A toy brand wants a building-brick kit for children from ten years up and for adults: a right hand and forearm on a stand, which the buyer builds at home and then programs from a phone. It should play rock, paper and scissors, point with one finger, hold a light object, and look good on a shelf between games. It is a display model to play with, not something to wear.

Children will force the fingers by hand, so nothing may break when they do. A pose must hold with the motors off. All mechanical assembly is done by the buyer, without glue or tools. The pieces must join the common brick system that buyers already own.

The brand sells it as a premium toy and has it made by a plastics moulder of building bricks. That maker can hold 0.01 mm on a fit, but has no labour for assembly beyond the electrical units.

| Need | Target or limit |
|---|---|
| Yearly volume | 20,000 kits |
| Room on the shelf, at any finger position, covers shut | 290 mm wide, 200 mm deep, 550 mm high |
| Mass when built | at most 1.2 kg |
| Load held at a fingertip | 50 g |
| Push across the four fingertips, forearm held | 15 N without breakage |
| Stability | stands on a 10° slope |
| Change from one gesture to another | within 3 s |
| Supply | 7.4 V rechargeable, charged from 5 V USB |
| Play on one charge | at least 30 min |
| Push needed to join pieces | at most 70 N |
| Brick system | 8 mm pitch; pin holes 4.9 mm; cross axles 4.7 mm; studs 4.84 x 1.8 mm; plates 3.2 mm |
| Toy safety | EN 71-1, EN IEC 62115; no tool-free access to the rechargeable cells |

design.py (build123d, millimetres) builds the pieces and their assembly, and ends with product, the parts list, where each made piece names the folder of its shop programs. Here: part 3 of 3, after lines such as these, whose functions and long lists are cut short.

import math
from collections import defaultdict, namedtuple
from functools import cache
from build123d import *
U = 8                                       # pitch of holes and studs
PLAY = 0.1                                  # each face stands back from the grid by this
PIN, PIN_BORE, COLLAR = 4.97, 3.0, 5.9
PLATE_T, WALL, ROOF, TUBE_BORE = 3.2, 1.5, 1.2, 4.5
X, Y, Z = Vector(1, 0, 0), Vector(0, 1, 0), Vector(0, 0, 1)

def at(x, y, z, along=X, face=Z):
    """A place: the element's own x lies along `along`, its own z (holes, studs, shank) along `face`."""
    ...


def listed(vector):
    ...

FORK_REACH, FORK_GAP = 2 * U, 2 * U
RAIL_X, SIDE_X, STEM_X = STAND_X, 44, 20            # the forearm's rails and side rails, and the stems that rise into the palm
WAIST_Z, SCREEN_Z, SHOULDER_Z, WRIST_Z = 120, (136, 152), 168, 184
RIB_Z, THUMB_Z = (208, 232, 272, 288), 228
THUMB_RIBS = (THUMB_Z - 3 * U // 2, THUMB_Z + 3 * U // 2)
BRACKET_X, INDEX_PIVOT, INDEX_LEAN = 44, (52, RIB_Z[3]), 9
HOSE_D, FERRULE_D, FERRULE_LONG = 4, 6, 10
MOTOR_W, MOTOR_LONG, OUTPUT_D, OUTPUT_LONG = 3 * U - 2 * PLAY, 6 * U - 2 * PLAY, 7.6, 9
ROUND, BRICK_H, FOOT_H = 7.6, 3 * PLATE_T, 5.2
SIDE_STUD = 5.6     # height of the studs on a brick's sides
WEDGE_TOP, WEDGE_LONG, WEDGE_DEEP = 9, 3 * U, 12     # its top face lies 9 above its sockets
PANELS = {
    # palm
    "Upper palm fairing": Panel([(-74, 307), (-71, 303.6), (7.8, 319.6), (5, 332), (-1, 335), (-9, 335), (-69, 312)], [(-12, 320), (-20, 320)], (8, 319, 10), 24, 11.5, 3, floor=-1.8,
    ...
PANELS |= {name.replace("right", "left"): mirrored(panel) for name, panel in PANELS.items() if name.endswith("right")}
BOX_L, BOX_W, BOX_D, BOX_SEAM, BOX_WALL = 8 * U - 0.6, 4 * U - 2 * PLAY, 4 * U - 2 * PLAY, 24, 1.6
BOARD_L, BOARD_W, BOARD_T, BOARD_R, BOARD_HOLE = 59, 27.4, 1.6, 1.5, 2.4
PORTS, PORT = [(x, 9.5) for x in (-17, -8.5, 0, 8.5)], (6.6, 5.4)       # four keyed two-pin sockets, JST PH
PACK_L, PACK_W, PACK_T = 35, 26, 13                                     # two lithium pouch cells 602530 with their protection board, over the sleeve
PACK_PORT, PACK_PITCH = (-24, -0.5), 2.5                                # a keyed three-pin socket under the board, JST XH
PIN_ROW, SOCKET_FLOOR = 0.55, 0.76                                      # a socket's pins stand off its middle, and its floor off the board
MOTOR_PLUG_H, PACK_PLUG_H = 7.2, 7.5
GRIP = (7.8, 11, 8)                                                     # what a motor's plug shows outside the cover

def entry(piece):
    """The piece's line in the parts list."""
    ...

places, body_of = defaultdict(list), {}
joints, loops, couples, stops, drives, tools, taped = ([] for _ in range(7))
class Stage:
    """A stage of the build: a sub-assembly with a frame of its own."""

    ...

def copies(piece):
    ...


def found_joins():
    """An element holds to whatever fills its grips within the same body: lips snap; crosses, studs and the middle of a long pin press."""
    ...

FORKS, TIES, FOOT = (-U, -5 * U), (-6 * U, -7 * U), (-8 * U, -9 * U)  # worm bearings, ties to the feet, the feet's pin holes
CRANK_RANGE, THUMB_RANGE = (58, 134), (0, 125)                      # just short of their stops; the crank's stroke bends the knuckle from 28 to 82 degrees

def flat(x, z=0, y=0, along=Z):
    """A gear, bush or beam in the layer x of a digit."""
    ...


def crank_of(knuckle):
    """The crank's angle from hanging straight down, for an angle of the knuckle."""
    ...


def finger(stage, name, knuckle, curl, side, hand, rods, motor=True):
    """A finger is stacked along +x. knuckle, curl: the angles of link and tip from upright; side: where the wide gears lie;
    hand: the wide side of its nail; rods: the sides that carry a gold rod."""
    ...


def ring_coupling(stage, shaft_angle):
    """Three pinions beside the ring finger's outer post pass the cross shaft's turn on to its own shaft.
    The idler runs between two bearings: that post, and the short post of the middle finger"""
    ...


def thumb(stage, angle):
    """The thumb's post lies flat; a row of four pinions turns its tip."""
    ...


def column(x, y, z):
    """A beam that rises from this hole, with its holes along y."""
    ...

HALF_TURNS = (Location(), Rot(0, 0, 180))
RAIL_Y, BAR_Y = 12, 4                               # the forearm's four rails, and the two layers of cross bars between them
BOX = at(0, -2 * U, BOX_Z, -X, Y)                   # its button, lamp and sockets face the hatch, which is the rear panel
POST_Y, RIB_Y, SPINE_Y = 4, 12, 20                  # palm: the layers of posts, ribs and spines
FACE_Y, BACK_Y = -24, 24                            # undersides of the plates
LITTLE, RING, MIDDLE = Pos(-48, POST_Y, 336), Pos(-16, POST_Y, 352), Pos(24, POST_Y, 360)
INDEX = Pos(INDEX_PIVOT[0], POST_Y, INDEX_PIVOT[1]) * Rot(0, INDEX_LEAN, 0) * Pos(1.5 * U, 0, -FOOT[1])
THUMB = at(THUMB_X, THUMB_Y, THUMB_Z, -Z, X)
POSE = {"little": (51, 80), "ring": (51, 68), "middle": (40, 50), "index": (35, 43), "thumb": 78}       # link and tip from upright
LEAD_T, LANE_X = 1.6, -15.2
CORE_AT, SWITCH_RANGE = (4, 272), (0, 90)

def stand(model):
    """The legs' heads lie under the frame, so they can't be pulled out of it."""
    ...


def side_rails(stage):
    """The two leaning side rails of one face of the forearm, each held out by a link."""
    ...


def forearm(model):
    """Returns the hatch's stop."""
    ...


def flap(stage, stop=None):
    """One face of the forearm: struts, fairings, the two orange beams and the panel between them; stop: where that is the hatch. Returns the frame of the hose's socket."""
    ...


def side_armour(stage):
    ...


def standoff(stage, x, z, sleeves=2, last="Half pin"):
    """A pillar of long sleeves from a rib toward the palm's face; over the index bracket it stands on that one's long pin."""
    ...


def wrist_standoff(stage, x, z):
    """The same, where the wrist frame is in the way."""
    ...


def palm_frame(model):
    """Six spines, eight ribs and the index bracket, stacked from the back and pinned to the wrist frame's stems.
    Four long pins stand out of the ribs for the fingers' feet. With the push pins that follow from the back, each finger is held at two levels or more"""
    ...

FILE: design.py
def digits(model):
    little, ring = Stage("little finger", LITTLE), Stage("ring finger", RING)
    shaft_angle = finger(little, "little", *POSE["little"], -1, -1, (-1,))
    finger(ring, "ring", *POSE["ring"], 1, -1, (), motor=False)
    ring_coupling(ring, shaft_angle)
    ring.join(little, -X)
    middle = Stage("middle finger", MIDDLE)
    finger(middle, "middle", *POSE["middle"], 1, -1, (-1, 1))
    ring.join(middle, X)
    model.join(ring, -Y)
    little_z, top = RIB_Z[2:]
    model.pin("Push pin 3", Y, *[(x, BACK_Y, little_z) for x in (-28, -4, 12, 36)], *[(x, BACK_Y, top) for x in (-4, 12, 36)],
              (12, BACK_Y, top + U), (-36, BACK_Y, little_z - 2 * U))
    index = Stage("index finger", INDEX)
    finger(index, "index", *POSE["index"], 1, 1, (-1, 1))
    x = 1.5 * U
    index.pin("Long pin", Y, (x, U / 2, FOOT[0]), (x, U / 2, FOOT[1] - 2 * U))
    index.pinned("Index rail", Y, column(x, U, FOOT[1] - 3 * U), (x, U / 2, FOOT[1]))
    index.pinned("Beam 4", Y, column(x, 2 * U, TIES[1]), *[(x, x, z) for z in TIES])
    model.join(index, -Y)
    flat_digit = Stage("thumb", THUMB)
    thumb(flat_digit, POSE["thumb"])
    model.join(flat_digit, -Y)
    model.pin("Push pin 4", Y, *[(x, BACK_Y, z) for x in (-4, 12) for z in THUMB_RIBS])     # through two of the spines


def palm_face(model):
    """Plates on pillars, then the armour, the core and the trim. Rows: piece, x, z, plates high, angle. Returns the frame of the hose's socket."""
    low, heel_z, little_z, top = RIB_Z
    for x, z in ((-20, top), (4, top), (-12, little_z), (BRACKET_X, top), (BRACKET_X, little_z), (-44, heel_z), (-36, heel_z)):
        standoff(model, x, z)
    for x in (4, 28):
        wrist_standoff(model, x, low)
    standoff(model, -28, heel_z, 3, "Pin")
    model.seen_from(at(0, FACE_Y, 0, X, -Y)).trim(("Left palm plate", -52, 248), ("Right palm plate", 12, 240), ("Plate 2x8", -28, 200), ("Plate 2x2", -44, 232))
    bar = Stage("heel bar", Pos(-28, FACE_Y - 2.5 * U, heel_z))
    bar.put("White eye", -Y, at(0, 0, 0, X, Y))
    for piece, x in (("Axle 6", 28), ("Joiner", 20), ("Joiner", 36), ("White bush", 48)):
        bar.put(piece, X, flat(x))
    model.join(bar, -Y)
    face = model.seen_from(at(0, FACE_Y - PLATE_T, 0, X, -Y))
    face.trim(("Corner shell",), ("Cheek tile",), ("Narrow fairing",), ("Corner panel",), ("Heel panel", -12, 0), ("Heel panel", 12, 0), ("Column fairing",),
              *[("Silver roller", x, 0) for x in (-16, 0, 16)], ("Brow slope", 16, 0), ("Brow slope", 32, 0),
              ("White plate 1x4", 28, 200), ("White tile 1x2", 28, 200, 1), ("White bar plate", 52, 200, 1, 180),
              # right of the core
              ("Plate 4x6", 28, 264), ("White tile 2x2", 60, 264, 1), ("White tile 2x2", 60, 280, 1), ("Wheel tile", 44, 272, 1),
              ("Dark grille", 28, 264, 1), ("Dark grille", 44, 264, 1), ("Blue round plate", 28, 272, 1), ("Blue round plate", 36, 272, 1), ("Grille", 28, 280, 1, 90),
              *[row for x in (44, 52) for row in (("Dark round brick", x, 296), ("Piston", x, 296, 3, -110))],
              # above it
              ("White plate 2x4", 12, 312), ("Spanner", 20, 320, 1, 132), ("Lever", 28, 320, 1, 90), ("Round plate", 12, 312, 1), ("Twin barrel", 12, 312, 2), ("Dark spanner", 28, 312, 1, -12),
              ("Round plate", 28, 304), ("Round plate", 28, 304, 1), ("Round tile", 28, 304, 2), ("Round plate", 20, 296), ("Round tile", 20, 296, 1),
              # below it
              ("Round plate", 28, 256), ("Grey round plate", 28, 256, 1), ("Red lever", 28, 256, 2, 70), ("Round brick", 36, 256), ("Gold plate 1x2", 36, 256, 3), ("Gold round tile", 36, 256, 4),
              ("Silver round tile", 44, 256, 4), ("Round plate", 28, 248), ("Round brick", 28, 248, 1), ("Plate 1x4", 28, 248, 4, -90), ("Grille", 28, 224, 5, 90), ("Round tile", 28, 240, 5),
              ("Orange round plate", 28, 248, 5), ("Round plate", 44, 248), ("Plate 1x2", 44, 248, 1, -90), ("Round plate", 44, 240, 2), ("Round plate", 44, 240, 3),
              ("Round brick", 60, 256), ("Round brick", 68, 256), ("Silver ladder", 60, 256, 3, -90), ("White tile 1x2", 68, 256, 3, -90),
              # left of it
              ("Gold tile 1x2", -28, 288), *[row for x in (-28, -20) for row in (("Round plate", x, 280), ("Red bar plate", x, 280, 1, 90), ("Round plate", x, 256), ("Red round plate", x, 256, 1), ("Knob", x, 256, 2))],
              ("Ladder", -28, 264, 0, 90), ("Ladder", -20, 264, 0, 90), ("Round brick", -44, 272), ("Silver piston", -44, 272, 3),
              ("Round brick", -44, 264), ("Axle plate", -44, 264, 3), ("Round brick", -44, 256), ("Tee bar", -44, 256, 3, 180), ("Round brick", -36, 256), ("Axle plate", -36, 256, 3, -60),
              ("Round brick", -28, 208), ("Grille", -28, 208, 3, 90))
    face.put("Orange half bush", Z, Pos(-44, 264, 4 * PLATE_T + U / 4))
    face.put("Grey tip arm", Z, Pos(-36, 256, 4 * PLATE_T + U / 4) * Rot(0, 0, -60))
    valve = Stage("valve trim", face.frame * Pos(44, 248, 2 * PLATE_T))
    valve.put("Stud brick", Z, Location())
    for way in (-1, 1):
        valve.put("Blue knob", X * way, at(way * U / 2, 0, SIDE_STUD, Y, X * way))
    face.join(valve, Z)
    for name, pins in (("Upper palm fairing", []), ("Lower palm fairing", ["Stub pin"]), ("Upper thumb fairing", ["Black stub pin"]), ("Lower thumb fairing", ["Stub pin"])):
        face.clad(name, pins=pins)
    face.trim(("Twin barrel", 44, 240, 4, -110))
    x, z = CORE_AT
    middle = Pos(x + U / 2, z + U / 2, BRICK_H)
    brick = face.put("Light brick", Z, Pos(x, z))
    switch = face.put("Light switch", Z, middle, body="light switch")
    face.together()
    face.put("Dish", Z, middle * Pos(0, 0, PLATE_T), body="light switch")
    face.hinge("light switch", "frame", tuple(middle.position), Z, range=list(SWITCH_RANGE), holds_by=[brick, switch])
    wrist = model.seen_from(at(0, -2 * BAR_Y, 0, X, -Y))
    wrist.studs((-4, WRIST_Z), (4, WRIST_Z))
    wrist.trim(("Dark plate 2x2", -4, WRIST_Z), ("Dark round plate", -4, WRIST_Z, 1), ("Dark round plate", -4, WRIST_Z + U, 1), ("Ladder", 4, WRIST_Z, 1, 90))
    eye = at(STEM_X, WRIST_Z + U, 1.5 * U, -Y)
    wrist.pinned("Sleeve", Z, Pos(STEM_X, WRIST_Z + U, U / 2), (STEM_X, WRIST_Z + U, 0), pin="Black long pin")
    wrist.put("Grey eye", Z, eye)
    return wrist.frame * eye * at(1.5 * U, 0, 0, Y, X)


def knuckle_cap(face, x, z, grilles, wide=4):
    """A white plate behind a post, a tile and the orange wedge on it, and the grey cap on that; x, z: the middle of the plate's lowest row."""
    face.trim((f"White plate 4x{wide}", x - (wide - 1) * U / 2, z), ("White tile 1x4", x - 12, z, 1), ("Knuckle wedge", x, z + 3 * U, 1))
    if wide > 4:
        face.trim(("White tile 1x4", x + 20, z, 1, 90), ("White tile 1x2", x - 20, z + 2 * U, 1, 90))
    top = face.seen_from(at(x, z + 3 * U + WEDGE_TOP, PLATE_T + U, X, Y))
    if grilles:
        top.trim(("Grey plate 2x4", -12, 0), ("Grille", -12, 0, 1, 90), ("Grey wheel tile", -4, 0, 1), ("Grille", 12, 0, 1, 90))
    else:
        top.trim(("Grey plate 1x4", -12, 0), ("Grey tile 1x2", -4, 0, 1))


def hand_back(model):
    """Seen from behind, so x is reversed here."""
    back = model.seen_from(at(0, BACK_Y, 0, -X, Y))
    for finger_x, grilles, wide in ((LITTLE.position.X, False, 4), (RING.position.X, True, 4), (MIDDLE.position.X, True, 6)):
        back.studs((-finger_x - 12, 320), (-finger_x + 12, 320))
        knuckle_cap(back, -finger_x, 312, grilles, wide)
    index = model.seen_from(INDEX * at(0, BACK_Y - POST_Y, 0, -X, Y))
    index.studs((-12, FORKS[1]), (-12, FORKS[1] + U))
    knuckle_cap(index, 0, TIES[0], False)
    back.studs((-36, 224), (-36, 248), (-12, 224), (4, 224), (28, 224), (4, 264), (28, 264))
    back.trim(("Thumb side back plate", -68, 208), ("Edge side back plate", 4, 200))
    for x, z, parts in ((36, 264, (("Axle 5", 24), ("Joiner", 20), ("Joiner", 36))), (-60, 256, (("Axle 6", 28), ("Joiner", 20), ("White bush", 32), ("Joiner", 44)))):
        column_trim = Stage(f"hinge column {x}", Pos(x, BACK_Y + U / 2, z))
        column_trim.put("White eye", Y, at(0, 0, 0, Z, Y))
        for piece, high in parts:
            column_trim.put(piece, Z, Pos(0, 0, high))
        model.pin("Pin", Y, (x, BACK_Y, z))
        model.join(column_trim, Y)
    back.clad("Lower back panel")
    back.clad("Upper back panel")
    plates = back.seen_from(Pos(0, 0, PLATE_T))
    for name, pins in (("Back flat panel", ["Black stub pin", "Black stub pin", "White stub pin", "Stub pin"]), ("Back middle fairing", []), ("Back heel fairing", []),
                       ("Outer back fairing", []), ("Inner back fairing", ["Black stub pin"])):
        plates.clad(name, pins=pins)
    plates.trim(("Round plate", 36, 272), ("Silver ladder", 36, 272, 1), ("Round plate", 52, 272), ("Gold bar plate", 52, 272, 1, 60), ("Silver round plate", 52, 264), ("Grey round plate", 52, 256),
                ("Gold tile 1x2", 36, 264), ("Round plate", 36, 256), ("Blue bar plate", 36, 256, 1, 90), ("Round plate", 44, 256), ("Red bar plate", 44, 256, 1, 90),
                ("Silver tile 1x2", 28, 248), *[row for z in (224, 240) for row in (("Round plate", 28, z), ("Gold twin barrel", 28, z, 1))],
                ("Grey round plate", 44, 240), ("Silver round brick", 44, 232), ("Round tile", 44, 224), ("Gold round plate", 36, 216), ("Grey slope", 20, 216, 0, 90),
                ("Round plate", 20, 208), ("Round plate", 36, 208), ("Grey handle", 20, 208, 1), ("Dark round brick", 20, 256), ("Dark grille", 4, 200),
                ("Dark round brick", 28, 264), ("Piston", 28, 264, 3, -108), ("White round brick", -44, 320), ("Gold knob", -44, 320, 3))
    plates.put("White twin barrel", Z, Pos(PANELS["Inner back fairing"].studs[0]) * Rot(0, 0, 75))
    model.seen_from(at(-64, 0, 0, -Y, -X)).clad("Edge panel")
    side = model.seen_from(INDEX * at(2 * U, 0, 0, Y, X))
    side.studs((U, -96), (U, -80))
    side.trim(("Plate 5x8", U, -104, 0, 90), ("White tile 1x4", U, -72, 1, 90), ("Dark grille", -U, -56, 1), ("Dark grille", -U, -48, 1),
              ("Gold grille", 0, -72, 1, 90), ("Silver peg", -2 * U, -64, 1), ("Silver round plate", -U, -64, 1), ("Blue slope", -2 * U, -72, 1),
              ("Round plate", -2 * U, -88, 1), ("Grey bar plate", -2 * U, -88, 2), ("Grey round plate", -2 * U, -96, 1), ("Gold tee bar", -U, -104, 1, 0), ("Ladder", -3 * U, -104, 1), ("Gold round plate", -3 * U, -88, 1),
              ("Hand rail", -3 * U, -88, 2, 180 + INDEX_LEAN))


def wrist_back(model):
    wrist = model.seen_from(at(0, RIB_Y + U / 2, 0, -X, Y))
    wrist.studs((-4, WRIST_Z), (12, WRIST_Z))
    wrist.trim(("Plate 2x4", -4, WRIST_Z), ("Grey handle", -4, WRIST_Z, 1, -90), ("Grey handle", 4, WRIST_Z, 1, -90), ("Ladder", 12, WRIST_Z, 1),
               ("Grey slope", -4, WRIST_Z + U, 1), ("Silver round plate", 12, WRIST_Z + U, 1), ("Silver round plate", 20, WRIST_Z + U, 1))


def cable(d, finish, *through):
    """through: (point, direction). No cable crosses a joint."""
    return {"d": d, "finish": finish, "through": [["frame", listed(point), listed(way)] for point, way in through]}


def hoses(model, *sockets):
    """Two grey trim hoses: down the forearm's front between two ferrules, and across the back of the hand between two hollow studs."""
    upper, lower = [Stage("socket", socket) for socket in sockets]
    for socket in sockets:
        model.seen_from(socket).put("Hose end", Z, Location(), travel=1.5 * U)
    return [cable(HOSE_D, "grey plastic", *[(upper.point(0, 0, z), upper.way(Z)) for z in (WALL, FERRULE_LONG)], ((3, -30, 143), (-0.7, -0.3, -0.7)),
                  *[(lower.point(0, 0, z), lower.way(-Z)) for z in (FERRULE_LONG, WALL)]),
            cable(PIN_BORE, "grey plastic", ((-20, 36, 256), Y), ((-20, 38.6, 256), Y), ((-19, 51, 243), (0.15, 0, -1)), ((0, 50, 217.5), (1, -0.05, -0.3)),
                  ((12.5, 37.3, 215), -Y), ((12.5, 34, 215), -Y))]


def motor_leads():
    """Side by side from the motors' ends, past the thumb's feet, down the front of the wrist, and over the control box to their plugs"""
    box, tail = Stage("box", BOX), Pos(0, -FORK_REACH, FORKS[1] - U / 2 - PLAY - MOTOR_LONG)
    ways = ((THUMB, [((-23, -20, 221), -Z)]), (LITTLE, [((-41, -12, 237.3), X), ((-28, -12, 238), X), ((-21, -12, 231), -Z), ((-21, -12, 218), -Z)]),
            (MIDDLE, [((8, -6, 254), -X), ((-12, -6, 252), -X), ((-20, -6, 243), -Z), ((-20, -6, 214), -Z)]),
            (INDEX, [((44, -6, 248), -X), ((-10, -4, 248), -X), ((-17.5, -4, 241), -Z), ((-17.5, -4, 214), -Z)]))
    leads = []
    for k, ((digit, inside), (x, y)) in enumerate(zip(ways, PORTS[::-1])):
        motor, lane = Stage("motor", digit * tail), LANE_X + k * (LEAD_T + 0.3)
        plug = BOX_SEAM + SOCKET_FLOOR + MOTOR_PLUG_H + GRIP[2] / 2
        leads.append(cable(LEAD_T, "black plastic", (motor.point(0, 0, 0), motor.way(-Z)), *inside, ((lane, -RAIL_Y, 196), -Z), ((lane, -RAIL_Y, WAIST_Z - U), -Z),
                           (box.point(x, y + 2 * U, plug - U), box.way(Z)), (box.point(x, y + GRIP[1] / 2 - 0.5, plug), -Z)))
    return leads


def battery_leads():
    """Plus, thermistor and minus, from the battery's end to their plug under the board"""
    box, (x, middle) = Stage("box", BOX), PACK_PORT
    plug = BOX_SEAM - BOARD_T - SOCKET_FLOOR - PACK_PLUG_H
    return [cable(1, f"{colour} plastic", (box.point(-PACK_L / 2, y, plug - 6), box.way(-X)), (box.point(x, y, plug), box.way(Z)))
            for y, colour in ((middle + PACK_PITCH, "red"), (middle, "white"), (middle - PACK_PITCH, "black"))]


def build():
    """The whole build, from the stand up. Returns its steps and the cables."""
    model = Stage("model")
    stand(model)
    stop = forearm(model)
    palm_frame(model)
    digits(model)
    model.seen_from(BOX).put("Motor plug", Z, *[at(x, y + PIN_ROW, BOX_SEAM + SOCKET_FLOOR, -X) for x, y in PORTS])
    wrist = palm_face(model)
    hand_back(model)
    front = flap(model)
    flap(model.seen_from(HALF_TURNS[1]), stop)
    wrist_back(model)
    for build_on in (side_rails, side_armour):
        for half in HALF_TURNS:
            build_on(model.seen_from(half))
    return model.steps, hoses(model, wrist, front) + motor_leads() + battery_leads()


if __name__ == "__main__":
    order, leads = build()
    assembly = Compound(children=[
        *copies("Beam 2"),  # Beam 2
        *copies("White beam 3"),  # White beam 3
        *copies("Beam 4"),  # Beam 4
        *copies("Beam 8"),  # Beam 8
        *copies("Beam 9"),  # Beam 9
        *copies("Beam 10"),  # Beam 10
        *copies("Beam 11"),  # Beam 11
        *copies("Beam 12"),  # Beam 12
        *copies("Beam 15"),  # Beam 15
        *copies("Orange beam 15"),  # Orange beam 15
        *copies("Flip beam 11"),  # Flip beam 11
        *copies("Forearm rail"),  # Forearm rail
        *copies("Side rail"),  # Side rail
        *copies("Hatch rail"),  # Hatch rail
        *copies("Index rail"),  # Index rail
        *copies("Foot"),  # Foot
        *copies("Long foot"),  # Long foot
        *copies("Post"),  # Post
        *copies("Thumb post"),  # Thumb post
        *copies("Outer post right"),  # Outer post right
        *copies("Outer post left"),  # Outer post left
        *copies("Thin beam 3"),  # Thin beam 3
        *copies("Thin beam 5"),  # Thin beam 5
        *copies("Link"),  # Link
        *copies("Crank"),  # Crank
        *copies("Tip arm"),  # Tip arm
        *copies("Grey tip arm"),  # Grey tip arm
        *copies("Thumb arm"),  # Thumb arm
        *copies("Tip strap"),  # Tip strap
        *copies("Connector"),  # Connector
        *copies("White connector"),  # White connector
        *copies("Worm fork"),  # Worm fork
        *copies("Motor fork"),  # Motor fork
        *copies("Eye"),  # Eye
        *copies("Red eye"),  # Red eye
        *copies("White eye"),  # White eye
        *copies("Grey eye"),  # Grey eye
        *copies("Sleeve"),  # Sleeve
        *copies("White sleeve"),  # White sleeve
        *copies("Long sleeve"),  # Long sleeve
        *copies("Joiner"),  # Joiner
        *copies("Black joiner"),  # Black joiner
        *copies("Stand frame"),  # Stand frame
        *copies("Wrist frame"),  # Wrist frame
        *copies("Index bracket"),  # Index bracket
        *copies("Pin"),  # Pin
        *copies("Blue pin"),  # Blue pin
        *copies("Long pin"),  # Long pin
        *copies("Black long pin"),  # Black long pin
        *copies("Push pin 2"),  # Push pin 2
        *copies("Push pin 3"),  # Push pin 3
        *copies("Push pin 4"),  # Push pin 4
        *copies("Half pin"),  # Half pin
        *copies("Orange half pin"),  # Orange half pin
        *copies("Stub pin"),  # Stub pin
        *copies("Black stub pin"),  # Black stub pin
        *copies("White stub pin"),  # White stub pin
        *copies("Three-quarter pin"),  # Three-quarter pin
        *copies("Pivot"),  # Pivot
        *copies("Collar pin"),  # Collar pin
        *copies("Axle pin"),  # Axle pin
        *copies("Blue axle pin"),  # Blue axle pin
        *copies("Short axle pin"),  # Short axle pin
        *copies("Hose end"),  # Hose end
        *copies("Axle 2"),  # Axle 2
        *copies("Black axle 2"),  # Black axle 2
        *copies("Axle 3"),  # Axle 3
        *copies("Axle 4"),  # Axle 4
        *copies("Black axle 4"),  # Black axle 4
        *copies("Red axle 4"),  # Red axle 4
        *copies("Red axle 5"),  # Red axle 5
        *copies("Axle 5"),  # Axle 5
        *copies("Axle 6"),  # Axle 6
        *copies("Red axle 6"),  # Red axle 6
        *copies("Axle 8"),  # Axle 8
        *copies("Axle 10"),  # Axle 10
        *copies("Stop axle 7"),  # Stop axle 7
        *copies("Leg axle"),  # Leg axle
        *copies("Bush"),  # Bush
        *copies("Black bush"),  # Black bush
        *copies("White bush"),  # White bush
        *copies("Half bush"),  # Half bush
        *copies("Black half bush"),  # Black half bush
        *copies("Orange half bush"),  # Orange half bush
        *copies("Pinion"),  # Pinion
        *copies("Spur gear"),  # Spur gear
        *copies("Wide gear 20"),  # Wide gear 20
        *copies("Black wide gear 20"),  # Black wide gear 20
        *copies("Wide gear 28"),  # Wide gear 28
        *copies("White wide gear 28"),  # White wide gear 28
        *copies("Clutch ring"),  # Clutch ring
        *copies("Clutch hub"),  # Clutch hub
        *copies("Worm"),  # Worm
        *copies("Pad"),  # Pad
        *copies("Nail left"),  # Nail left
        *copies("Nail right"),  # Nail right
        *copies("Oval plate"),  # Oval plate
        *copies("Thumb fairing"),  # Thumb fairing
        *copies("Link rod"),  # Link rod
        *copies("Handle"),  # Handle
        *copies("Grey handle"),  # Grey handle
        *copies("Plate 1x2"),  # Plate 1x2
        *copies("Gold plate 1x2"),  # Gold plate 1x2
        *copies("Plate 1x4"),  # Plate 1x4
        *copies("Grey plate 1x4"),  # Grey plate 1x4
        *copies("White plate 1x4"),  # White plate 1x4
        *copies("Plate 2x2"),  # Plate 2x2
        *copies("Dark plate 2x2"),  # Dark plate 2x2
        *copies("Plate 2x4"),  # Plate 2x4
        *copies("Grey plate 2x4"),  # Grey plate 2x4
        *copies("White plate 2x4"),  # White plate 2x4
        *copies("Plate 2x8"),  # Plate 2x8
        *copies("White plate 4x4"),  # White plate 4x4
        *copies("Plate 4x6"),  # Plate 4x6
        *copies("White plate 4x6"),  # White plate 4x6
        *copies("Plate 5x8"),  # Plate 5x8
        *copies("Gold tile 1x2"),  # Gold tile 1x2
        *copies("Grey tile 1x2"),  # Grey tile 1x2
        *copies("Silver tile 1x2"),  # Silver tile 1x2
        *copies("White tile 1x2"),  # White tile 1x2
        *copies("Tile 1x4"),  # Tile 1x4
        *copies("Blue tile 1x4"),  # Blue tile 1x4
        *copies("White tile 1x4"),  # White tile 1x4
        *copies("Tile 1x8"),  # Tile 1x8
        *copies("White tile 2x2"),  # White tile 2x2
        *copies("Front wing"),  # Front wing
        *copies("Side wing"),  # Side wing
        *copies("Left palm plate"),  # Left palm plate
        *copies("Right palm plate"),  # Right palm plate
        *copies("Thumb side back plate"),  # Thumb side back plate
        *copies("Edge side back plate"),  # Edge side back plate
        *copies("Round tile"),  # Round tile
        *copies("Gold round tile"),  # Gold round tile
        *copies("Silver round tile"),  # Silver round tile
        *copies("Round plate"),  # Round plate
        *copies("Blue round plate"),  # Blue round plate
        *copies("Dark round plate"),  # Dark round plate
        *copies("Gold round plate"),  # Gold round plate
        *copies("Grey round plate"),  # Grey round plate
        *copies("Orange round plate"),  # Orange round plate
        *copies("Red round plate"),  # Red round plate
        *copies("Silver round plate"),  # Silver round plate
        *copies("Round brick"),  # Round brick
        *copies("Dark round brick"),  # Dark round brick
        *copies("Silver round brick"),  # Silver round brick
        *copies("White round brick"),  # White round brick
        *copies("Knob"),  # Knob
        *copies("Blue knob"),  # Blue knob
        *copies("Gold knob"),  # Gold knob
        *copies("Bar plate"),  # Bar plate
        *copies("Blue bar plate"),  # Blue bar plate
        *copies("Gold bar plate"),  # Gold bar plate
        *copies("Grey bar plate"),  # Grey bar plate
        *copies("Red bar plate"),  # Red bar plate
        *copies("White bar plate"),  # White bar plate
        *copies("Lever"),  # Lever
        *copies("Red lever"),  # Red lever
        *copies("Spanner"),  # Spanner
        *copies("Dark spanner"),  # Dark spanner
        *copies("Tee bar"),  # Tee bar
        *copies("Gold tee bar"),  # Gold tee bar
        *copies("Hand rail"),  # Hand rail
        *copies("Twin barrel"),  # Twin barrel
        *copies("Gold twin barrel"),  # Gold twin barrel
        *copies("White twin barrel"),  # White twin barrel
        *copies("Peg"),  # Peg
        *copies("Silver peg"),  # Silver peg
        *copies("Axle plate"),  # Axle plate
        *copies("Stud brick"),  # Stud brick
        *copies("Piston"),  # Piston
        *copies("Silver piston"),  # Silver piston
        *copies("Long bar"),  # Long bar
        *copies("Grille"),  # Grille
        *copies("Dark grille"),  # Dark grille
        *copies("Gold grille"),  # Gold grille
        *copies("Ladder"),  # Ladder
        *copies("Silver ladder"),  # Silver ladder
        *copies("Wheel tile"),  # Wheel tile
        *copies("Grey wheel tile"),  # Grey wheel tile
        *copies("Knuckle wedge"),  # Knuckle wedge
        *copies("Dish"),  # Dish
        *copies("Upper palm fairing"),  # Upper palm fairing
        *copies("Lower palm fairing"),  # Lower palm fairing
        *copies("Upper thumb fairing"),  # Upper thumb fairing
        *copies("Lower thumb fairing"),  # Lower thumb fairing
        *copies("Column fairing"),  # Column fairing
        *copies("Heel panel"),  # Heel panel
        *copies("Silver roller"),  # Silver roller
        *copies("Brow slope"),  # Brow slope
        *copies("Corner panel"),  # Corner panel
        *copies("Narrow fairing"),  # Narrow fairing
        *copies("Corner shell"),  # Corner shell
        *copies("Cheek tile"),  # Cheek tile
        *copies("Edge panel"),  # Edge panel
        *copies("Upper back panel"),  # Upper back panel
        *copies("Lower back panel"),  # Lower back panel
        *copies("Inner back fairing"),  # Inner back fairing
        *copies("Outer back fairing"),  # Outer back fairing
        *copies("Back flat panel"),  # Back flat panel
        *copies("Back middle fairing"),  # Back middle fairing
        *copies("Back heel fairing"),  # Back heel fairing
        *copies("Long fairing"),  # Long fairing
        *copies("Short fairing"),  # Short fairing
        *copies("Hatch panel"),  # Hatch panel
        *copies("Narrow hatch wing"),  # Narrow hatch wing
        *copies("Wide hatch wing"),  # Wide hatch wing
        *copies("Upper strip"),  # Upper strip
        *copies("Lower strip"),  # Lower strip
        *copies("Side fairing right"),  # Side fairing right
        *copies("Side panel right"),  # Side panel right
        *copies("Gold nameplate"),  # Gold nameplate
        *copies("Blue slope"),  # Blue slope
        *copies("Grey slope"),  # Grey slope
        *copies("Side fairing left"),  # Side fairing left
        *copies("Side panel left"),  # Side panel left
        *copies("Box shell"),  # Box shell
        *copies("Box cover"),  # Box cover
        *copies("Board"),  # Board
        *copies("Motor case"),  # Motor case
        *copies("Motor output"),  # Motor output
        *copies("Light brick"),  # Light brick
        *copies("Light switch"),  # Light switch
        *copies("Battery"),  # Battery
        *copies("Motor plug"),  # Motor plug
        *copies("Battery plug"),  # Battery plug
        *copies("Foam pad"),  # Foam pad
        *copies("Screw"),  # Screw
    ])
    bodies = {body: [copy for copy in body_of if body_of[copy] == body] for body in dict.fromkeys(["frame", *body_of.values()])}
    fingers = ("index", "middle", "little")
    spread, shut = [{**{f"{name} crank": round(crank - crank_of(POSE[name][0]), 2) for name in fingers}, "thumb": thumb_at - POSE["thumb"]}
                    for crank, thumb_at in zip(CRANK_RANGE, (30, 110))]
    product = {
        "name": "Brick-built programmable hand",
        "yearly": 20000,
        "pieces": {piece: entry(piece) for piece in places},
        "bodies": bodies,
        "joins": found_joins() + taped,
        "joints": joints,
        "stops": stops,
        "loops": loops,
        "couples": couples,
        "drives": drives,
        "tools": tools,
        # Supply: a protected lithium battery, 7.4 V, 0.45 Ah, on a keyed plug with its thermistor, then a 3 A fuse; charged at 0.25 A from USB, 5 V, by a boost charger.
        # A TVS array at the USB socket clamps its two data lines and its 5 V.
        # Logic rail: 3.3 V, 30 mA, from a linear regulator, for the radio module, the status lamp and the button.
        # Motors: thumb, little and ring, middle, index: each has one H-bridge of the two dual drivers, limited to 0.4 A, a keyed two-pin plug and a flat lead.
        # No brakes or encoders: the worms hold the pose. The radio module reads each bridge's current, and stops a motor where that rises, at a stop or on
        # what is gripped, before the clutch slips; moves are timed from the open stops. A held button, or a lost radio link, puts both drivers to sleep.
        # The light brick has its own button cells and switch.
        "cables": leads,
        "order": order,
        "show": [{"light": True, "seconds": 0.4},
                 {"move": spread, "seconds": 1.6},                                                                          # paper
                 {"move": shut, "seconds": 2.4},                                                                            # rock
                 {"move": {joint: spread[joint] for joint in ("index crank", "middle crank")}, "seconds": 2.3}],            # scissors
        "spec": {"size": [216, None, None], "grams": 1000, "volts": 7.4},
    }
